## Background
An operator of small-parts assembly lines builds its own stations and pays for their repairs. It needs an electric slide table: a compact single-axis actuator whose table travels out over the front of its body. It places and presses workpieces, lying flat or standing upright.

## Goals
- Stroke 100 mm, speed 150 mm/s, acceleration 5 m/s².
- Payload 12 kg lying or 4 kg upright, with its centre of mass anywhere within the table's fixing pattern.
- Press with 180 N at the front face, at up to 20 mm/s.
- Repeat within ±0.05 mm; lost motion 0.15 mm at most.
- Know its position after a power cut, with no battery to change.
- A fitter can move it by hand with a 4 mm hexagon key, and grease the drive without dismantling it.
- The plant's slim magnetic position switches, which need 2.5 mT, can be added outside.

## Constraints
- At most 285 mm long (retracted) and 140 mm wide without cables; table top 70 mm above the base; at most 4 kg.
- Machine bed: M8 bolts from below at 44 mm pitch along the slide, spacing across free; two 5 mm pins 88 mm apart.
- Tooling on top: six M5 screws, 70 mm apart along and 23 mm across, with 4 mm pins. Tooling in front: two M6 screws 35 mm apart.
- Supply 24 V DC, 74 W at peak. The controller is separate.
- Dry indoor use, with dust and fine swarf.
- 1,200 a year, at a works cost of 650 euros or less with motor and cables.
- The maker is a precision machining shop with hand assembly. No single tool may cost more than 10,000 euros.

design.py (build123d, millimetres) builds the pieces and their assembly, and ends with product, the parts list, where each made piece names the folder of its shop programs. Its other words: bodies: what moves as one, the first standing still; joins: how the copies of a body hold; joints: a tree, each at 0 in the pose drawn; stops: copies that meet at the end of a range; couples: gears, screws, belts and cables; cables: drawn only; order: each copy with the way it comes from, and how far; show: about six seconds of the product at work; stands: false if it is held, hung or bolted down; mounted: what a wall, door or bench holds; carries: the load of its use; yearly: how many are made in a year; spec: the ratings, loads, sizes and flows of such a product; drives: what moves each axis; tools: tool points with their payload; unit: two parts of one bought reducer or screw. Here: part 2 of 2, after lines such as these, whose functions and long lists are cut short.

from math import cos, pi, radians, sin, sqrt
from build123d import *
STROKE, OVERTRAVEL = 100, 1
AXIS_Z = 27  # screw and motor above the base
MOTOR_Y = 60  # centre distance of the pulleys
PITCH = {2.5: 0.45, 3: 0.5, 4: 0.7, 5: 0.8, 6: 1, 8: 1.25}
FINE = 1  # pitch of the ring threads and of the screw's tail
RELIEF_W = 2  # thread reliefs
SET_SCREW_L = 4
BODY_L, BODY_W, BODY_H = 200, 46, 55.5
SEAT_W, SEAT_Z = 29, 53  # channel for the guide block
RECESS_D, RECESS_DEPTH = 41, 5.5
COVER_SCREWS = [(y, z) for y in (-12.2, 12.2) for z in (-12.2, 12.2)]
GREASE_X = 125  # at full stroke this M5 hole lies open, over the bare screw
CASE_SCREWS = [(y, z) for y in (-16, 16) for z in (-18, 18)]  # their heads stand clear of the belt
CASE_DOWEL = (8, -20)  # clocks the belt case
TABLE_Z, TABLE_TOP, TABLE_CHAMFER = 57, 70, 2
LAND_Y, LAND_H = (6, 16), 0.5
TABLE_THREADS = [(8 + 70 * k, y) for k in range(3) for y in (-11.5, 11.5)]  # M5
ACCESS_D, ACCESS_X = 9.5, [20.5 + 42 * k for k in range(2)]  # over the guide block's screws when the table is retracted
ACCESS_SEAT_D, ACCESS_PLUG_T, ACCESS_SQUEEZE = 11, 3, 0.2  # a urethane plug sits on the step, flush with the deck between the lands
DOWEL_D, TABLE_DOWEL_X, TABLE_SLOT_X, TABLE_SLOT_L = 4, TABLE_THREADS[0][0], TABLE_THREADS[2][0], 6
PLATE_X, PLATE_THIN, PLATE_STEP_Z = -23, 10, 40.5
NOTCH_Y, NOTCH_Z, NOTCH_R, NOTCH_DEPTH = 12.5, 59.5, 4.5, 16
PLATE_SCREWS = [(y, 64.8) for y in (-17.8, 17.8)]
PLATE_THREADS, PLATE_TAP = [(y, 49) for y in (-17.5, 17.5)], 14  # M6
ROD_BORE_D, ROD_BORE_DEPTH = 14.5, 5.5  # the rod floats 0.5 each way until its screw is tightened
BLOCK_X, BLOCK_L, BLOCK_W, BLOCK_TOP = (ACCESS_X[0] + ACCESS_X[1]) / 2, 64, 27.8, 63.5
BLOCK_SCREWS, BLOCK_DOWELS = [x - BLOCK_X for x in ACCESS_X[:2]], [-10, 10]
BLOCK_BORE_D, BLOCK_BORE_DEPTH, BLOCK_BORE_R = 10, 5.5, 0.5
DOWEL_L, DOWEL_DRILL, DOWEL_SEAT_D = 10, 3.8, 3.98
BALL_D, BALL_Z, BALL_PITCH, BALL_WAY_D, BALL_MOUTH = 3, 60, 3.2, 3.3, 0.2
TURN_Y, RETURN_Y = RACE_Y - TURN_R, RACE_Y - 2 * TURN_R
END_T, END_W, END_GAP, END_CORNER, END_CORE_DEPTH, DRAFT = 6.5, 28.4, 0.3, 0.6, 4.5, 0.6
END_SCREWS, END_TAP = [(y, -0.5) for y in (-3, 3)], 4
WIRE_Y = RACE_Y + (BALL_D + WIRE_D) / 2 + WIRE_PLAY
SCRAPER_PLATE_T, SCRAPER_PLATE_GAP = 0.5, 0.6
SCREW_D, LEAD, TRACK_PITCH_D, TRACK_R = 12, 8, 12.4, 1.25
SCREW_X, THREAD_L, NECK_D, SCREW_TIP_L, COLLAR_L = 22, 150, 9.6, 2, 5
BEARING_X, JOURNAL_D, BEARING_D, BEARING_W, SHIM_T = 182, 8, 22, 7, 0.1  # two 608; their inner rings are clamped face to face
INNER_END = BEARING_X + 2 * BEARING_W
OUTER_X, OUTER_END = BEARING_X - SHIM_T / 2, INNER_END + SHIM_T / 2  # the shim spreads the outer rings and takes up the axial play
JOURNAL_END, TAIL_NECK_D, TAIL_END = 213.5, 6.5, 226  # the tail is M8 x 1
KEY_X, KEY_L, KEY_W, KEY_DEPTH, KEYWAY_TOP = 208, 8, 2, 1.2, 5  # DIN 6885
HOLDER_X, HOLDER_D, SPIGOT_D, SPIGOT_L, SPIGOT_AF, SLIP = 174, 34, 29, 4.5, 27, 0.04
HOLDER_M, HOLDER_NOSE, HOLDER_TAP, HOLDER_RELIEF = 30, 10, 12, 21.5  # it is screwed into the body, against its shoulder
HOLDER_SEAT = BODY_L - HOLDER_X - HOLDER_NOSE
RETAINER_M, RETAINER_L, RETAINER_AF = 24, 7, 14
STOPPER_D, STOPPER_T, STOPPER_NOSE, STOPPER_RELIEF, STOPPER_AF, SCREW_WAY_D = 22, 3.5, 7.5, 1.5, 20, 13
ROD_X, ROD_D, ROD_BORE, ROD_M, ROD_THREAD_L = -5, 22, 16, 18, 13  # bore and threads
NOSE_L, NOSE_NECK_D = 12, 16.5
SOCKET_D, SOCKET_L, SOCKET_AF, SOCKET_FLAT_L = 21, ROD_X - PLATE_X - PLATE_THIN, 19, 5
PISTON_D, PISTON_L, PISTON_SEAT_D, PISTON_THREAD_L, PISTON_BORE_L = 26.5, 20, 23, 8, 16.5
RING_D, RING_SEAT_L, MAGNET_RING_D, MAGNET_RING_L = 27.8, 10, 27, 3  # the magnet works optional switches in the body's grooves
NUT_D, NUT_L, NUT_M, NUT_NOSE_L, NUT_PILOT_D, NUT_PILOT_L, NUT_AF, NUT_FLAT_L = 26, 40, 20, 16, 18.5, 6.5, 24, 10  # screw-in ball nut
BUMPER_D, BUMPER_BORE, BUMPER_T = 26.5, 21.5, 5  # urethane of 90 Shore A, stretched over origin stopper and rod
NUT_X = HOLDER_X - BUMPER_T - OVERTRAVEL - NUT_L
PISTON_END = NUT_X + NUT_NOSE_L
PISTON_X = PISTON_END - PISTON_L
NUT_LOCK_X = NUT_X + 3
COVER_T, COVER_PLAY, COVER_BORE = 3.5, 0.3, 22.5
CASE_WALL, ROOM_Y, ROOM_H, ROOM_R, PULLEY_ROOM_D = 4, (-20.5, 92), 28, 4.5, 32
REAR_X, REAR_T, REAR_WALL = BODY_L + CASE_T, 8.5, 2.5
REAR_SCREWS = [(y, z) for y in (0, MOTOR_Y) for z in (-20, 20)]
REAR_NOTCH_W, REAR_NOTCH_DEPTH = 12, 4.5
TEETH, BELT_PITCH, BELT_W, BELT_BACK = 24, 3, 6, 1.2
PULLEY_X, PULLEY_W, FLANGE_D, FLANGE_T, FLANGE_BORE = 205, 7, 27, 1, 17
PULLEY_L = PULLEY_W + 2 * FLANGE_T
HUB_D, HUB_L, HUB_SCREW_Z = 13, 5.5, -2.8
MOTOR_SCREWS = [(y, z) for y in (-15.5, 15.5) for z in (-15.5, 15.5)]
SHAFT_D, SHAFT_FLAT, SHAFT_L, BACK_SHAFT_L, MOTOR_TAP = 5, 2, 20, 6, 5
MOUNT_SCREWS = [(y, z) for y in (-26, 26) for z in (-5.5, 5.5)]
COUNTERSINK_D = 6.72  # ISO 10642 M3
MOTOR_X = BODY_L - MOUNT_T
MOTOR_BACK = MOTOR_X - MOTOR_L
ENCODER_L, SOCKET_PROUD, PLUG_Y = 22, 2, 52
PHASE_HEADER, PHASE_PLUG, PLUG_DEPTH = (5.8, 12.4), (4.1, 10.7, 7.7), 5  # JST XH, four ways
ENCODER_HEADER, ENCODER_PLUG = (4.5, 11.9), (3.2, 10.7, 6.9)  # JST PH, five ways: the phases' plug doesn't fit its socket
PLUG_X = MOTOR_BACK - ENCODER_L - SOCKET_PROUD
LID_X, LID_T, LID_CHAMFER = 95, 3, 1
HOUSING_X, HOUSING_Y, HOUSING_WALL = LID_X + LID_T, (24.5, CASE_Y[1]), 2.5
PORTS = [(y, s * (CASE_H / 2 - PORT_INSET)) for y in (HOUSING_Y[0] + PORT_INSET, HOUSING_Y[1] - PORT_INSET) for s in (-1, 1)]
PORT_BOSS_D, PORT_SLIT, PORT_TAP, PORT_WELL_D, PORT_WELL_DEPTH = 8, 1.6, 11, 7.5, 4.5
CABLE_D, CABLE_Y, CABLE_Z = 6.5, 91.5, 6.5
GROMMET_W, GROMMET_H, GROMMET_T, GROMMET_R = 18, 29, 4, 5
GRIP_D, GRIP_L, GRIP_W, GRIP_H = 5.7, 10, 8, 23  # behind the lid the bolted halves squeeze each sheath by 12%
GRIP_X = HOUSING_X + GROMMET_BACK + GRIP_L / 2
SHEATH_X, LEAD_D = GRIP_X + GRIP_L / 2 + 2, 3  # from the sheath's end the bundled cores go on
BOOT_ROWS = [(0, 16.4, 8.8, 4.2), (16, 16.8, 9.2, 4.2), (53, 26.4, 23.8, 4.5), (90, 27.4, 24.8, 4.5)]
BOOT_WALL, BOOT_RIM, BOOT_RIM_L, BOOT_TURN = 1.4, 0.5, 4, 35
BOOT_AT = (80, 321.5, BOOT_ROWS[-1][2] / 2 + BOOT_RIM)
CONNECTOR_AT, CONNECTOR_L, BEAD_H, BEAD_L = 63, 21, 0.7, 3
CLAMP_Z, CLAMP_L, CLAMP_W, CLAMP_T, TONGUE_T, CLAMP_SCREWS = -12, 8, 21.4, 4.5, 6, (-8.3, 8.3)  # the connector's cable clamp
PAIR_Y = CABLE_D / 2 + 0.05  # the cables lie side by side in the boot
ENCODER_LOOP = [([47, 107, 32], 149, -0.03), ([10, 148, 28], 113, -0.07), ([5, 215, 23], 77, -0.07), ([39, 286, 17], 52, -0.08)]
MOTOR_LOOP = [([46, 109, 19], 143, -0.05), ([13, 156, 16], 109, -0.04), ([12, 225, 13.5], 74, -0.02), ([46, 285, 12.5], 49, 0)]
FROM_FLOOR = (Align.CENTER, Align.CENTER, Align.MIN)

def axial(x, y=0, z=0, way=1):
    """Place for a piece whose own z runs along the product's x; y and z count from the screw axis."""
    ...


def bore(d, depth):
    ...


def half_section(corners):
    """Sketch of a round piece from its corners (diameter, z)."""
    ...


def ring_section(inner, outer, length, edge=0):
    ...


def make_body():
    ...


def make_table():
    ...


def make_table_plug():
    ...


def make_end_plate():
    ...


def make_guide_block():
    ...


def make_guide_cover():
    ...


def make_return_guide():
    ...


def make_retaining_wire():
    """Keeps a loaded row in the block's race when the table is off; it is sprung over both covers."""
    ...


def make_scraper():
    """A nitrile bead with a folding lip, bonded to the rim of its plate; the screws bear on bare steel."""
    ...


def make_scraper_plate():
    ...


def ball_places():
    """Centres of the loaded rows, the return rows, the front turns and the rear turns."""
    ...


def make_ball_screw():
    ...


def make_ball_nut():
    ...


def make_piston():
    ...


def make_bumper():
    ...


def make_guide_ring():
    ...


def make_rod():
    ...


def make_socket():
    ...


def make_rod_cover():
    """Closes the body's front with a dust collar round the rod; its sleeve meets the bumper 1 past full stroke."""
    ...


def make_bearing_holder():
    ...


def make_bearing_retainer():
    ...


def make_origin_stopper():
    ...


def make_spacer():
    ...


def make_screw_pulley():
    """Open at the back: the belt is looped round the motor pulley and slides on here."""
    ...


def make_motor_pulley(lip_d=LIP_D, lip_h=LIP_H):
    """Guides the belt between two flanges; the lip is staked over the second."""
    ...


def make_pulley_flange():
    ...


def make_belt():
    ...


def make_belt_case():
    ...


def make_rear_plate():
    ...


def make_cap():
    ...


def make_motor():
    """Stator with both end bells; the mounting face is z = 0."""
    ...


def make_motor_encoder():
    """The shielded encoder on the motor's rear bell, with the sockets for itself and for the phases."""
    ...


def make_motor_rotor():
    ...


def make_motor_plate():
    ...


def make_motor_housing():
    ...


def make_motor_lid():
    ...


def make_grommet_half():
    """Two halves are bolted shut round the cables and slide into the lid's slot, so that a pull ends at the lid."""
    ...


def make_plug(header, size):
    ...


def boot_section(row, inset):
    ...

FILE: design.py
def boot_skin(inset):
    """Neck, flowing shoulder and sleeve."""
    neck, sleeve = BOOT_ROWS[1:3]
    shoulder = []
    for t in [k / 6 for k in range(7)]:
        ease = 0.2 * t + 0.8 * t * t * (3 - 2 * t)
        shoulder.append([a + (b - a) * part for a, b, part in zip(neck, sleeve, (t, ease, ease, ease))])
    with BuildPart() as skin:
        for rows in (BOOT_ROWS[:2], shoulder, BOOT_ROWS[2:]):
            loft([boot_section(row, inset) for row in rows])
    return skin.part


def boot_room():
    """The boot's inside, with a ramped bead that snaps over the connector's rim."""
    rim = CONNECTOR_AT + CONNECTOR_L

    def section(z, inset):
        return boot_section((z, *BOOT_ROWS[-1][1:]), inset)

    with BuildPart() as bead:
        extrude(section(rim, BOOT_WALL / 2), BEAD_L)
        loft([section(rim, BOOT_WALL + BEAD_H), section(rim + BEAD_L, BOOT_WALL)], mode=Mode.SUBTRACT)
    with BuildPart() as room:
        add(boot_skin(BOOT_WALL))
        add(bead.part, mode=Mode.SUBTRACT)
    return room.part


def make_boot():
    with BuildPart() as boot:
        add(boot_skin(0))
        # Flared rim
        length, *mouth = BOOT_ROWS[-1]
        rim = [(length - BOOT_RIM_L, 0.2), (length - BOOT_RIM_L / 2, 0.05 - BOOT_RIM), (length, -BOOT_RIM)]
        loft([boot_section((z, *mouth), inset) for z, inset in rim], ruled=True)
        add(boot_room(), mode=Mode.SUBTRACT)
    return boot.part


def clamp_jaw(thickness, hole_d):
    with BuildPart() as jaw:
        with BuildSketch(Plane.XY.offset(CLAMP_Z)):
            Rectangle(CLAMP_W, thickness, align=(Align.CENTER, Align.MIN))
            with Locations((-PAIR_Y, 0), (PAIR_Y, 0)):
                Circle(GRIP_D / 2, mode=Mode.SUBTRACT)
        extrude(amount=CLAMP_L / 2, both=True)
        with Locations([Location((y, thickness, CLAMP_Z), (-90, 0, 0)) for y in CLAMP_SCREWS]):
            bore(hole_d, thickness)
    return jaw.part


def make_connector_clamp():
    return clamp_jaw(CLAMP_T, 2.4)


def make_connector():
    """Twelve-way receptacle with a keyed shroud and a tongue for its cable clamp; the boot is stretched over it and held by its bead."""
    _, width, height, radius = BOOT_ROWS[-1]
    with BuildPart() as connector:
        extrude(boot_section((0, width, height, radius), BOOT_WALL), CONNECTOR_L)
        with BuildSketch(Plane.XY.offset(CONNECTOR_L)):
            RectangleRounded(21, 17, 1)
            with Locations((0, 8.5)):
                Rectangle(3, 3, mode=Mode.SUBTRACT)
            with GridLocations(3, 6, 6, 2):
                Rectangle(1, 1, mode=Mode.SUBTRACT)
        extrude(amount=-9, mode=Mode.SUBTRACT)
        add(clamp_jaw(TONGUE_T, 1.7), rotation=(0, 0, 180))
        with Locations((0, -TONGUE_T, 0)):
            Box(CLAMP_W, TONGUE_T - PAIR_Y, -CLAMP_Z - CLAMP_L / 2, align=(Align.CENTER, Align.MIN, Align.MAX))
    return connector.part


# ---- Standard parts
def shank_corners(d, length):
    return [(0, -length), (0.76 * d, -length), (d, 0.12 * d - length)]


def hex_socket(across, top, depth):
    with BuildSketch(Plane.XY.offset(top)) as socket:
        RegularPolygon(across / 2, 6, major_radius=False)
    extrude(socket.sketch, -depth, mode=Mode.SUBTRACT)


def make_cap_screw(d, length):
    head, high, key = {3: (5.5, 3, 2.5), 4: (7, 4, 3), 5: (8.5, 5, 4), 8: (13, 5, 5)}[d]  # M8: low head, DIN 7984
    with BuildPart() as screw:
        revolve(half_section([*shank_corners(d, length), (d, 0), (head, 0), (head, 0.9 * high), (0.9 * head, high), (0, high)]))
        hex_socket(key, high, 0.55 * high)
    return screw.part


def make_button_screw(d, length):
    head, high, key = {2.5: (4.7, 1.4, 1.5), 3: (5.7, 1.65, 2), 5: (9.5, 2.75, 3)}[d]
    with BuildPart() as screw:
        revolve(half_section([*shank_corners(d, length), (d, 0), (head, 0), (head, 0.15 * high), (0.91 * head, 0.4 * high), (0.42 * head, high), (0, high)]))
        hex_socket(key, high, 0.6 * high)
    return screw.part


def make_pan_screw(d, length, pointed=False):
    head, high = {2.2: (4.2, 1.8), 4: (8, 3.1)}[d]
    tip = [(0, -length), (0.2 * d, -length), (d, 0.8 * d - length)] if pointed else shank_corners(d, length)
    with BuildPart() as screw:
        revolve(half_section([*tip, (d, 0), (head, 0), (head, high), (0, high)]))
        fillet(screw.edges().sort_by(Axis.Z)[-1], 0.5 * high)
        with BuildSketch(Plane.XY.offset(high)):
            Rectangle(0.55 * head, 0.22 * d)
            Rectangle(0.22 * d, 0.55 * head)
        extrude(amount=-0.6 * high, mode=Mode.SUBTRACT)
    return screw.part


def make_motor_screw():
    with BuildPart() as screw:
        revolve(half_section([*shank_corners(3, 8), (3, -1.86), (COUNTERSINK_D, 0), (0, 0)]))
        hex_socket(2, 0, 1.3)
    return screw.part


def make_set_screw():
    with BuildPart() as screw:
        revolve(half_section([*shank_corners(3, SET_SCREW_L), (3, 0), (0, 0)]))
        hex_socket(1.5, 0, 1.6)
    return screw.part


def make_lock_nut(d):
    across, hexagon, high = {3: (5.5, 2.4, 4), 8: (13, 6.8, 9.2)}[d]
    with BuildPart() as nut:
        with BuildSketch():
            RegularPolygon(across / 2, 6, major_radius=False)
        extrude(amount=high)
        revolve(half_section([(d, 0), (across, 0), (1.16 * across, 0.1 * d), (1.16 * across, hexagon - 0.1 * d), (across, hexagon),
                              (0.94 * across, hexagon), (0.94 * across, high - 0.12 * d), (0.8 * across, high), (d, high)]), mode=Mode.INTERSECT)
    return nut.part


def make_ring(inner, outer, length, edge=0):
    with BuildPart() as ring:
        revolve(ring_section(inner, outer, length, edge))
    return ring.part


def make_pin(d, length, edge):
    with BuildPart() as pin:
        Cylinder(d / 2, length, align=FROM_FLOOR)
        chamfer(pin.edges().filter_by(GeomType.CIRCLE), edge)
    return pin.part


def make_ball():
    with BuildPart() as ball:
        Sphere(BALL_D / 2)
    return ball.part


def make_key():
    with BuildPart() as key:
        with BuildSketch():
            SlotOverall(KEY_L, KEY_W)
        extrude(amount=KEY_W)
    return key.part


BOOT_PLACE = Pos(BOOT_AT) * Rot(0, 0, BOOT_TURN) * Plane.YZ.location


def guide_end(way, offset=0, y=0, z=0):
    """Place on the guide block's front (-1) or rear (1) face."""
    return axial(BLOCK_X + way * (BLOCK_L / 2 + offset), y, BALL_Z - AXIS_Z + z, way)


def grip_side(way, offset=0):
    """Place on the grommet's clamp, on its near (-1) or far (1) side."""
    return Location((GRIP_X, CABLE_Y + way * (GRIP_W / 2 + offset), AXIS_Z), (-90 * way, 0, 0))


if __name__ == "__main__":
    ENDS = (-1, 1)
    guide_cover, return_guide, scraper, scraper_plate = make_guide_cover(), make_return_guide(), make_scraper(), make_scraper_plate()
    grommet_half, retaining_wire, bumper, table_plug = make_grommet_half(), make_retaining_wire(), make_bumper(), make_table_plug()
    ball, dowel, set_screw = make_ball(), make_pin(DOWEL_D, DOWEL_L, 0.4), make_set_screw()
    inner_ring, outer_ring, washer = make_ring(JOURNAL_D, 12.5, BEARING_W), make_ring(13, BEARING_D, BEARING_W), make_ring(3.2, 7, 0.5)
    block_screw, plate_screw, case_screw, mount_screw = make_cap_screw(5, 12), make_cap_screw(5, 14), make_cap_screw(4, 12), make_cap_screw(3, 8)
    scraper_screw, cover_screw, motor_screw = make_button_screw(2.5, 10), make_button_screw(3, 10), make_motor_screw()
    housing_screw, lid_screw, clamp_screw = make_cap_screw(4, 25), make_pan_screw(4, 12), make_pan_screw(2.2, 9.5, pointed=True)
    assembly = Compound(children=[
        Location() * make_body(),  # Body-1
        Pos(GREASE_X, 0, SEAT_Z) * make_button_screw(5, 6),  # Grease screw-1
        Location() * make_table(),  # Table-1
        *[Pos(x, 0, TABLE_TOP - LAND_H - ACCESS_PLUG_T) * table_plug for x in ACCESS_X],  # Table plug
        axial(PLATE_X, 0, -AXIS_Z) * make_end_plate(),  # End plate-1
        *[axial(PLATE_X + NOTCH_DEPTH, y, z - AXIS_Z, -1) * plate_screw for y, z in PLATE_SCREWS],  # End plate screw
        axial(PLATE_X + ROD_BORE_DEPTH, way=-1) * make_cap_screw(8, 16),  # Rod screw-1
        Pos(BLOCK_X, 0, BALL_Z) * make_guide_block(),  # Guide block-1
        *[Pos(BLOCK_X + x, 0, BLOCK_TOP - BLOCK_BORE_DEPTH) * block_screw for x in BLOCK_SCREWS],  # Block screw
        *[Pos(BLOCK_X + x, 0, SEAT_Z - DOWEL_L / 2) * dowel for x in BLOCK_DOWELS],  # Dowel
        *[guide_end(way) * guide_cover for way in ENDS],  # Guide cover
        *[guide_end(way, 0, y) * return_guide for way in ENDS for y in (-TURN_Y, TURN_Y)],  # Return guide
        *[guide_end(way, END_T + SCRAPER_PLATE_T) * scraper for way in ENDS],  # Scraper
        *[guide_end(way, END_T) * scraper_plate for way in ENDS],  # Scraper plate
        *[guide_end(way, END_T + SCRAPER_PLATE_T, y, z) * scraper_screw for way in ENDS for y, z in END_SCREWS],  # Scraper screw
        *[Location((BLOCK_X, 0, BALL_Z), (0, 0, a)) * Pos(0, WIRE_Y) * retaining_wire for a in (180, 0)],  # Retaining wire
        *[Pos(place) * ball for row in ball_places() for place in row],  # Ball
        axial(SCREW_X) * make_ball_screw(),  # Ball screw-1
        axial(NUT_X) * make_ball_nut(),  # Ball nut-1
        axial(PISTON_X) * make_piston(),  # Piston-1
        Pos(NUT_LOCK_X, 0, AXIS_Z + (NUT_PILOT_D - SLIP) / 2 + SET_SCREW_L) * set_screw,  # Set screw-1
        axial(PISTON_END - RING_SEAT_L) * make_guide_ring(),  # Guide ring-1
        axial(PISTON_END - MAGNET_RING_L) * make_ring(PISTON_SEAT_D, MAGNET_RING_D, MAGNET_RING_L),  # Ring magnet-1
        axial(ROD_X) * make_rod(),  # Rod-1
        axial(PLATE_X + PLATE_THIN) * Rot(0, 0, 90) * make_socket(),  # Socket-1
        axial(RECESS_DEPTH) * make_rod_cover(),  # Rod cover-1
        *[axial(RECESS_DEPTH - COVER_T, y, z, -1) * cover_screw for y, z in COVER_SCREWS],  # Cover screw
        axial(HOLDER_X) * make_bearing_holder(),  # Bearing holder-1
        axial(HOLDER_X) * make_origin_stopper(),  # Origin stopper-1
        *[axial(x - BUMPER_T) * bumper for x in (HOLDER_X, PISTON_X)],  # Bumper
        *[axial(x) * inner_ring for x in (BEARING_X, INNER_END - BEARING_W)],  # Bearing inner ring
        *[axial(x) * outer_ring for x in (OUTER_X, OUTER_END - BEARING_W)],  # Bearing outer ring
        axial(OUTER_X + BEARING_W) * make_ring(16, BEARING_D - 0.1, SHIM_T),  # Shim-1
        axial(OUTER_END) * make_bearing_retainer(),  # Bearing retainer-1
        axial(INNER_END) * make_spacer(),  # Spacer-1
        Pos(KEY_X, 0, AXIS_Z + JOURNAL_D / 2 - KEY_DEPTH) * make_key(),  # Key-1
        axial(PULLEY_X) * make_screw_pulley(),  # Screw pulley-1
        axial(PULLEY_X + PULLEY_L) * make_ring(8.4, 16, 1.6),  # Pulley washer-1
        axial(PULLEY_X + PULLEY_L + 1.6) * make_lock_nut(8),  # Lock nut-1
        axial(PULLEY_X, MOTOR_Y) * make_motor_pulley(),  # Motor pulley-1
        axial(PULLEY_X + FLANGE_T + PULLEY_W, MOTOR_Y) * make_pulley_flange(),  # Pulley flange-1
        *[Location((PULLEY_X + HUB_SCREW_Z, MOTOR_Y, AXIS_Z), (a, 0, 0)) * Pos(0, 0, SHAFT_FLAT + SET_SCREW_L) * set_screw for a in (0, -90)],  # Set screw
        axial(PULLEY_X + (PULLEY_L - BELT_W) / 2) * make_belt(),  # Belt-1
        axial(BODY_L - DOWEL_L / 2, *CASE_DOWEL) * dowel,  # Dowel-3
        axial(BODY_L) * make_belt_case(),  # Belt case-1
        *[axial(BODY_L + CASE_WALL, y, z) * case_screw for y, z in CASE_SCREWS],  # Case screw
        axial(REAR_X) * make_rear_plate(),  # Rear plate-1
        *[axial(REAR_X + REAR_T - REAR_NOTCH_DEPTH, y, z) * case_screw for y, z in REAR_SCREWS],  # Case screw
        axial(REAR_X + REAR_T) * make_cap(),  # Cap-1
        axial(MOTOR_X, MOTOR_Y) * make_motor(),  # Motor-1
        axial(MOTOR_X, MOTOR_Y) * make_motor_rotor(),  # Motor rotor-1
        axial(MOTOR_BACK, MOTOR_Y) * make_motor_encoder(),  # Motor encoder-1
        axial(MOTOR_X, MOTOR_Y) * make_motor_plate(),  # Motor plate-1
        *[axial(BODY_L, MOTOR_Y + y, z) * motor_screw for y, z in MOTOR_SCREWS],  # Motor screw
        *[axial(BODY_L + CASE_WALL, MOTOR_Y + y, z) * washer for y, z in MOUNT_SCREWS],  # Tension washer
        *[axial(BODY_L + CASE_WALL + 0.5, MOTOR_Y + y, z) * mount_screw for y, z in MOUNT_SCREWS],  # Tension screw
        axial(PLUG_X, PLUG_Y, CABLE_Z) * make_plug(ENCODER_HEADER, ENCODER_PLUG),  # Encoder plug-1
        axial(PLUG_X, PLUG_Y, -CABLE_Z) * make_plug(PHASE_HEADER, PHASE_PLUG),  # Plug-1
        axial(HOUSING_X) * make_motor_housing(),  # Motor housing-1
        *[axial(REAR_X - PORT_WELL_DEPTH, y, z) * housing_screw for y, z in PORTS],  # Housing screw
        axial(LID_X) * make_motor_lid(),  # Motor lid-1
        *[axial(LID_X, y, z, -1) * lid_screw for y, z in PORTS],  # Lid screw
        *[axial(LID_X, CABLE_Y) * Rot(0, 0, a) * grommet_half for a in (180, 0)],  # Grommet half
        *[grip_side(way) * washer for way in ENDS],  # Grommet washer
        grip_side(1, 0.5) * make_button_screw(3, 14),  # Grommet screw-1
        grip_side(-1, 0.5) * make_lock_nut(3),  # Grommet nut-1
        BOOT_PLACE * make_boot(),  # Boot-1
        BOOT_PLACE * Pos(0, 0, CONNECTOR_AT) * make_connector(),  # Connector-1
        BOOT_PLACE * Pos(0, 0, CONNECTOR_AT) * make_connector_clamp(),  # Connector clamp-1
        *[BOOT_PLACE * Location((y, CLAMP_T, CONNECTOR_AT + CLAMP_Z), (-90, 0, 0)) * clamp_screw for y in CLAMP_SCREWS],  # Clamp screw
    ])


def copies(name, first, last):
    return [f"{name}-{k}" for k in range(first, last + 1)]


def made(name, material, finish, *threads, **more):
    return {name: {"folder": name.lower().replace(" ", "_"), "material": material, "finish": finish, **({"threads": threads} if threads else {}), **more}}


def thread(male, d, pitch, start, end, at=(0, 0)):
    return {"male": male, "d": d, "pitch": pitch, "from": [*at, start], "to": [*at, end]}


def put(names, way=None, travel=30):
    return {"put": [names] if isinstance(names, str) else names, **({"from": way, "travel": travel} if way else {})}


def balls(rows, way, travel=20):
    counts = [len(row) for row in ball_places()]
    names = [name for row in rows for name in copies("Ball", sum(counts[:row]) + 1, sum(counts[:row + 1]))]
    if rows[0] > 3:  # in a turn the outermost ball comes last
        names = names[1::3] + names[0::3] + names[2::3]
    return [put(name, way, travel) for name in reversed(names)]


def turn_steps(k, way):
    return [put(copies("Return guide", 2 * k - 1, 2 * k), way), *balls([3 + k], way), put(f"Guide cover-{k}", way)]


def scraper_steps(k, way):
    bonded = {"group": f"scraper {k}", "steps": [put(f"Scraper plate-{k}"), put(f"Scraper-{k}", way)]}
    return [bonded, put(f"@scraper {k}", way), put(copies("Scraper screw", 2 * k - 1, 2 * k), way)]


def cable(side, loop):
    """From the grommet's clamp round the loop, and through the boot's neck and the connector's clamp."""
    inside = [["frame", [x, CABLE_Y, AXIS_Z + side * CABLE_Z], FRONT] for x in (SHEATH_X, LID_X - GROMMET_T)]
    outside = [["frame", at, [cos(radians(a)), sin(radians(a)), slope]] for at, a, slope in loop]
    boot = [["frame", list((BOOT_PLACE * Pos(side * PAIR_Y, 0, s)).position), BOOT_WAY] for s in (0, CONNECTOR_AT)]
    return {"d": CABLE_D, "finish": "#c9ccc8 plastic", "through": inside + outside + boot}


def cores(side, plug):
    """From the plug to the sheath's end in a slack S, which lets the lid come 50 off."""
    z, r = AXIS_Z + side * CABLE_Z, (CABLE_Y - PLUG_Y) / 4
    points = [(PLUG_X + PLUG_DEPTH - plug[2], PLUG_Y, FRONT), (SHEATH_X, PLUG_Y, FRONT), (SHEATH_X - r, PLUG_Y + r, FAR),
              (SHEATH_X, PLUG_Y + 2 * r, REAR), (SHEATH_X + r, CABLE_Y - r, FAR), (SHEATH_X, CABLE_Y, FRONT)]
    return {"d": LEAD_D, "finish": "black plastic", "through": [["frame", [x, y, z], way] for x, y, way in points]}


FRONT, REAR, UP, NEAR, FAR = [-1, 0, 0], [1, 0, 0], [0, 0, 1], [0, -1, 0], [0, 1, 0]
ALU, ANODISED, POM = "aluminium 6061-T6", "anodised aluminium", "acetal (POM)"
BOOT_WAY = [cos(radians(BOOT_TURN)), sin(radians(BOOT_TURN)), 0]
STEPPER = "stepper motor NEMA 17 with battery-less multi-turn absolute encoder, 42 x 70, two phases, 24 V 2 A, 0.55 N m, XH and PH sockets"
BALL_SCREW = "rolled ball screw 12 x 8, class C7, machined end, with preloaded screw-in nut M20 x 1 and wipers"
CONNECTOR = "cable connector plug with cable clamp, 12 ways, keyed, 3 A"

product = {
    "name": "Electric slide table, 100 mm stroke",
    "yearly": 1200,
    "pieces": {
        **made("Body", "aluminium 6063-T6", ANODISED, {"male": False, "d": HOLDER_M, "pitch": FINE, "from": [BODY_L - HOLDER_SEAT, 0, AXIS_Z],
                                                       "to": [BODY_L - HOLDER_SEAT - HOLDER_TAP, 0, AXIS_Z]}),
        **made("Table", "stainless steel 420", "nickel"),
        **made("Table plug", "TPU", "black plastic"),
        **made("End plate", ALU, ANODISED),
        **made("Guide block", "stainless steel 420", "stainless steel"),
        **made("Guide cover", POM, "black plastic"),
        **made("Return guide", POM, "white plastic"),
        **made("Retaining wire", "stainless steel 304", "stainless steel", flexible=True),
        **made("Scraper", "rubber NBR", "black rubber"),
        **made("Scraper plate", "stainless steel 304", "stainless steel"),
        **made("Piston", ALU, "aluminium", thread(True, ROD_M, FINE, -NOSE_L, -RELIEF_W), thread(False, NUT_M, FINE, PISTON_L, PISTON_L - PISTON_THREAD_L)),
        **made("Guide ring", POM, "white plastic"),
        **made("Rod", "stainless steel 304", "stainless steel", thread(False, ROD_M, FINE, 0, ROD_THREAD_L),
               thread(False, ROD_M, FINE, PISTON_X - ROD_X, PISTON_X - ROD_X - ROD_THREAD_L)),
        **made("Socket", "free-cutting steel 11SMnPb30", "nickel",
               thread(True, ROD_M, FINE, SOCKET_L + RELIEF_W, SOCKET_L + NOSE_L)),
        **made("Rod cover", ALU, "black anodised aluminium"),
        **made("Bumper", "TPU", "yellow plastic"),
        **made("Bearing holder", ALU, "aluminium", thread(False, ROD_M, FINE, 0, OUTER_X - HOLDER_X), thread(True, HOLDER_M, FINE, 0, HOLDER_NOSE - RELIEF_W),
               thread(False, RETAINER_M, FINE, BODY_L + CASE_WALL - HOLDER_X, HOLDER_RELIEF + RELIEF_W)),
        **made("Bearing retainer", "brass C360", "nickel", thread(True, RETAINER_M, FINE, 0, RETAINER_L)),
        **made("Origin stopper", "free-cutting steel 11SMnPb30", "nickel", thread(True, ROD_M, FINE, STOPPER_RELIEF, STOPPER_NOSE)),
        **made("Spacer", "stainless steel 303", "stainless steel"),
        **made("Screw pulley", ALU, "aluminium"),
        **made("Motor pulley", ALU, "aluminium", set=True),
        **made("Pulley flange", "aluminium 5052-H32", "aluminium"),
        **made("Belt case", ALU, ANODISED),
        **made("Rear plate", ALU, ANODISED),
        **made("Cap", "silicone", "grey rubber"),
        **made("Motor plate", "steel DC01", "zinc steel"),
        **made("Motor housing", "aluminium 6063-T6", ANODISED),
        **made("Motor lid", ALU, ANODISED),
        **made("Grommet half", "PA6", "#7d8794 plastic"),
        **made("Boot", "TPE", "#5d5d62 plastic"),
        "End plate screw": {"bought": "ISO4762 M5x14", "finish": "zinc steel"},
        "Rod screw": {"bought": "low head cap screw DIN 7984 M8x16", "material": "steel", "finish": "zinc steel", "threads": [thread(True, 8, PITCH[8], 0, -16)]},
        "Block screw": {"bought": "ISO4762 M5x12"},
        "Dowel": {"bought": "ISO2338 4x10"},
        "Scraper screw": {"bought": "ISO7380 M2.5x10"},
        "Ball": {"bought": "BALL 3"},  # ISO 3290 G5, in grades 0.001 apart
        "Grease screw": {"bought": "ISO7380 M5x6", "finish": "zinc steel"},
        "Ball screw": {"bought": BALL_SCREW, "material": "steel", "finish": "steel", "grams": 145,
                       "threads": [thread(True, JOURNAL_D, FINE, JOURNAL_END + RELIEF_W - SCREW_X, TAIL_END - SCREW_X)]},
        "Ball nut": {"bought": BALL_SCREW, "material": "steel", "finish": "steel", "grams": 95,
                     "threads": [thread(True, NUT_M, FINE, NUT_PILOT_L, NUT_NOSE_L - RELIEF_W)]},
        "Set screw": {"bought": "ISO4026 M3x4"},
        "Ring magnet": {"bought": "ring magnet NdFeB N42 27 x 23 x 3, magnetised axially", "material": "NdFeB", "finish": "nickel", "grams": 3.5},
        "Cover screw": {"bought": "ISO7380 M3x10", "finish": "blackened steel"},
        "Bearing inner ring": {"bought": "BEARING 608"},
        "Bearing outer ring": {"bought": "BEARING 608"},
        "Shim": {"bought": "shim ring DIN 988 16x22x0.1", "material": "steel", "finish": "steel"},
        "Key": {"bought": "parallel key DIN 6885 A 2x2x8", "material": "steel", "finish": "steel"},
        "Pulley washer": {"bought": "ISO7089 M8"},
        "Lock nut": {"bought": "ISO10511 M8x1"},
        "Belt": {"bought": "toothed belt HTD 192-3M-6, glass cord", "material": "rubber", "finish": "black rubber", "grams": 3},
        "Case screw": {"bought": "ISO4762 M4x12", "finish": "zinc steel"},
        "Motor": {"bought": STEPPER, "material": "steel", "finish": "black paint", "grams": 290,
                  "threads": [thread(False, 3, PITCH[3], 0, -MOTOR_TAP, at) for at in MOTOR_SCREWS]},
        "Motor rotor": {"bought": STEPPER, "material": "steel", "finish": "steel", "grams": 90},
        "Motor encoder": {"bought": STEPPER, "material": "steel", "finish": "dark grey paint", "grams": 70},
        "Motor screw": {"bought": "ISO10642 M3x8"},
        "Tension washer": {"bought": "ISO7089 M3"},
        "Tension screw": {"bought": "ISO4762 M3x8"},
        "Plug": {"bought": "plug JST XHP-4, 4 ways, 3 A", "material": "PA6", "finish": "white plastic", "grams": 0.6},
        "Encoder plug": {"bought": "plug JST PHR-5, 5 ways, 2 A", "material": "PA6", "finish": "white plastic", "grams": 0.4},
        "Housing screw": {"bought": "ISO4762 M4x25"},
        "Lid screw": {"bought": "ISO7045 M4x12", "finish": "zinc steel"},
        "Grommet washer": {"bought": "ISO7089 M3"},
        "Grommet screw": {"bought": "ISO7380 M3x14"},
        "Grommet nut": {"bought": "ISO10511 M3"},
        "Connector": {"bought": CONNECTOR, "material": "PA6", "finish": "black plastic", "grams": 10},
        "Connector clamp": {"bought": CONNECTOR, "material": "PA6", "finish": "black plastic", "grams": 0.6},
        "Clamp screw": {"bought": "TAPPING 2.2x9.5"},
    },
    "bodies": {
        "frame": ["Body-1"],
        "table": ["Table-1", *copies("Table plug", 1, 2), "End plate-1", *copies("End plate screw", 1, 2), "Rod screw-1", "Socket-1", "Rod-1", "Piston-1", "Guide ring-1",
                  "Ring magnet-1", "Ball nut-1", "Set screw-1", "Bumper-2"],
        "screw": ["Ball screw-1", *copies("Bearing inner ring", 1, 2), "Spacer-1", "Key-1", "Screw pulley-1", "Pulley washer-1", "Lock nut-1"],
        "rotor": ["Motor rotor-1", "Motor pulley-1", "Pulley flange-1", *copies("Set screw", 2, 3)],
    },
    # The fine ring threads (socket, rod, piston, nut, stopper, retainer, holder) engage 5 to 10 turns and are tightened to 10 N m;
    # the screw's torque is 0.3 N m. They, the set screws and the screws of guide, end plate, rod cover and motor get thread locker.
    "joins": [
        *[[name, "Body-1", "press"] for name in copies("Dowel", 1, 3)],
        *[[f"Scraper-{k}", f"Scraper plate-{k}", "overmould"] for k in (1, 2)],
        *[[wire, cover, "snap"] for wire in copies("Retaining wire", 1, 2) for cover in copies("Guide cover", 1, 2)],
        ["Bumper-1", "Origin stopper-1", "press"],
        ["Bumper-2", "Rod-1", "press"],
        *[[name, "Table-1", "press"] for name in copies("Table plug", 1, 2)],
        ["Motor pulley-1", "Pulley flange-1", "stake"],
        ["Cap-1", "Rear plate-1", "snap"],
        ["Plug-1", "Motor encoder-1", "press"],  # both plugs hold by their contacts and a friction latch, and pull out by hand
        ["Encoder plug-1", "Motor encoder-1", "press"],
        ["Connector-1", "Boot-1", "snap"],
    ],
    "joints": [
        {"name": "slide", "type": "slide", "on": "frame", "moves": "table", "at": [BLOCK_X, 0, BALL_Z], "axis": FRONT, "range": [-OVERTRAVEL, STROKE + OVERTRAVEL]},
        {"name": "screw", "type": "hinge", "on": "frame", "moves": "screw", "at": [BEARING_X + BEARING_W, 0, AXIS_Z], "axis": REAR},
        {"name": "motor", "type": "hinge", "on": "frame", "moves": "rotor", "at": [MOTOR_X, MOTOR_Y, AXIS_Z], "axis": REAR},
    ],
    # An overrun with 12 kg at full speed brings 0.23 J, rotor included: a bumper gives 0.8 and passes on less than 750 N.
    "stops": [
        {"joint": "slide", "at": -OVERTRAVEL, "between": ["Ball nut-1", "Bumper-1"]},
        {"joint": "slide", "at": STROKE + OVERTRAVEL, "between": ["Bumper-2", "Rod cover-1"]},
    ],
    # The motor drives belt, screw and slide; the couples count back from the slide, which is the commanded axis
    "couples": [
        {"follows": "screw", "drive": "slide", "ratio": 360 / LEAD, "between": ["Ball screw-1", "Ball nut-1"], "unit": True},
        {"follows": "motor", "drive": "screw", "between": ["Motor pulley-1", "Screw pulley-1"], "belt": "Belt-1"},
    ],
    # Turning, the motor gives 0.39 N m. Through belt (1:1, 95%) and ball screw (8 mm, 90%), less the drag of preloads and scrapers,
    # that is 235 N; the rated 180 N, for pushing at up to 20 mm/s, ask for 0.3 N m. 1125 rpm gives 150 mm/s: there 0.23 N m are left,
    # and 12 kg at 5 m/s2 ask for 0.18 with table, screw and rotor.
    # For pressing upward with 4 kg the controller gives 2.15 A instead of 2 A, and the motor 0.42 N m.
    # This is the version without a lock: upright, the motor's current holds the load, and nobody may stand under it.
    "drives": [{"joint": "slide", "by": ["Motor-1", "Motor rotor-1"], "rated": 180, "peak": 215, "speed": 150, "brake": False}],
    "tools": [{"on": "Table-1", "at": [TABLE_THREADS[2][0], 0, TABLE_TOP], "payload_kg": 12}],  # lying; 4 kg upright
    # Rails, both from the separate controller through the connector in the boot:
    #   24 V, 2 A a phase (2.15 A for pressing upward), 74 W peak: chopper driver -> lower cable (A, /A, B, /B, AWG 22, 0.33 mm2) -> Plug-1 -> motor.
    #   5 V, 0.1 A: logic supply -> upper cable (5 V, 0 V, RS-485 A and B, AWG 26, and the screen) -> Encoder plug-1 -> the motor's encoder.
    # The stop button's safety relay, outside, takes the phases off the driver and shorts them, so that an upright load only creeps down
    # onto its bumper; the 5 V rail stays on. There is no brake, fan or limit switch.
    # Grommet and connector clamp each sheath with about 200 N of grip.
    "cables": [cable(1, ENCODER_LOOP), cable(-1, MOTOR_LOOP), cores(1, ENCODER_PLUG), cores(-1, PHASE_PLUG)],

    "order": [
        put("Body-1"),
        put(copies("Dowel", 1, 2), UP),
        put("Dowel-3", REAR),
        put("Grease screw-1", UP),
        # A fixture turns the block so that the end or race which takes balls faces up
        {"group": "guide", "steps": [
            put("Guide block-1"), *turn_steps(2, REAR), *balls([2, 3], FRONT, 70), *turn_steps(1, FRONT),
            *balls([0], NEAR), put("Retaining wire-1", NEAR), *balls([1], FAR), put("Retaining wire-2", FAR),
            *scraper_steps(2, REAR), *scraper_steps(1, FRONT)]},
        put("@guide", UP),
        put(copies("Block screw", 1, 2), UP),
        put("Table-1", FRONT, 210),
        put(copies("Table plug", 1, 2), UP),
        {"group": "piston", "steps": [put("Piston-1"), put("Guide ring-1", REAR), put("Ring magnet-1", REAR)]},
        # The nut never leaves its screw
        {"group": "drive", "steps": [
            put("Bearing holder-1"), put(["Bearing inner ring-1", "Bearing outer ring-1"], REAR), put("Shim-1", REAR),
            put(["Bearing inner ring-2", "Bearing outer ring-2"], REAR), put("Bearing retainer-1", REAR), put("Origin stopper-1", FRONT),
            put("Bumper-1", FRONT), put(["Ball screw-1", "Ball nut-1"], FRONT, 60), put("@piston", FRONT, 130), put("Set screw-1", UP),
            put("Rod-1", FRONT, 110), put("Bumper-2", FRONT, 135), put("Socket-1", FRONT)]},
        put("@drive", REAR, 230),
        put("Rod cover-1", FRONT, 60),
        put(copies("Cover screw", 1, 4), FRONT),
        put("End plate-1", FRONT),
        put(copies("End plate screw", 1, 2), FRONT, 40),
        put("Rod screw-1", FRONT),
        put("Belt case-1", REAR, 40),
        put(copies("Case screw", 1, 4), REAR, 40),
        put("Spacer-1", REAR, 40),
        {"put": ["Key-1"], "path": [[0, 0, 4], [30, 0, 0]]},
        put("Screw pulley-1", REAR),
        put("Pulley washer-1", REAR),
        put("Lock nut-1", REAR),
        {"group": "motor pulley", "steps": [put("Motor pulley-1"), put("Pulley flange-1", REAR)]},
        {"group": "motor", "steps": [
            put(["Motor-1", "Motor rotor-1", "Motor encoder-1"]), put("Motor plate-1", REAR), put(copies("Motor screw", 1, 4), REAR),
            put("@motor pulley", REAR), put("Set screw-2", UP), put("Set screw-3", FAR, 40)]},
        put("@motor", FRONT),
        put(copies("Tension washer", 1, 4), REAR),
        put(copies("Tension screw", 1, 4), REAR),  # tightened once the belt has its 20 N
        put("Belt-1", REAR),  # it is looped slack over the motor pulley's flange first
        put("Motor housing-1", FRONT, 110),
        put(copies("Housing screw", 1, 4), REAR, 40),
        put(["Plug-1", "Encoder plug-1"], FRONT, 40),
        {"group": "grommet", "steps": [put("Grommet half-1"), put("Grommet half-2", FAR), put("Grommet washer-2", FAR), put("Grommet screw-1", FAR),
                                       put("Grommet washer-1", NEAR), put("Grommet nut-1", NEAR)]},
        {"group": "lid", "steps": [put("Motor lid-1"), put("@grommet", FAR)]},
        put("@lid", FRONT),
        put(copies("Lid screw", 1, 4), FRONT),
        put("Rear plate-1", REAR),
        put(copies("Case screw", 5, 8), REAR),
        put("Cap-1", REAR),
        put("Boot-1", UP),
        {"group": "connector", "steps": [put("Connector-1"), put("Connector clamp-1", UP), put(copies("Clamp screw", 1, 2), UP)]},
        put("@connector", BOOT_WAY, 50),
    ],
    "show": [{"move": {"slide": STROKE}, "seconds": 1.3}, {"move": {"slide": 40}, "seconds": 0.9}, {"move": {"slide": 80}, "seconds": 0.7},
             {"move": {"slide": STROKE}, "seconds": 1.5, "steady": True}, {"move": {"slide": 0}, "seconds": 1.4}],
    "carries": [{"on": ["Table-1"], "newtons": 118}],
    "stands": False,  # bolted to a machine, whose guard covers the pinch between end plate and body
    "mounted": ["Body-1"],
    "spec": {
        "grams": 3300, "volts": 24, "watts": 74, "size": [None, None, TABLE_TOP],
        "mates": [["Table-1", "M5"], ["End plate-1", "M6"], ["Body-1", "M8"], ["Motor plate-1", "NEMA 17"]],
        "loads": [{"on": "End plate-1", "newtons": 180, "way": REAR, "at": [PLATE_X, 0, PLATE_THREADS[0][1]]}],
    },
}
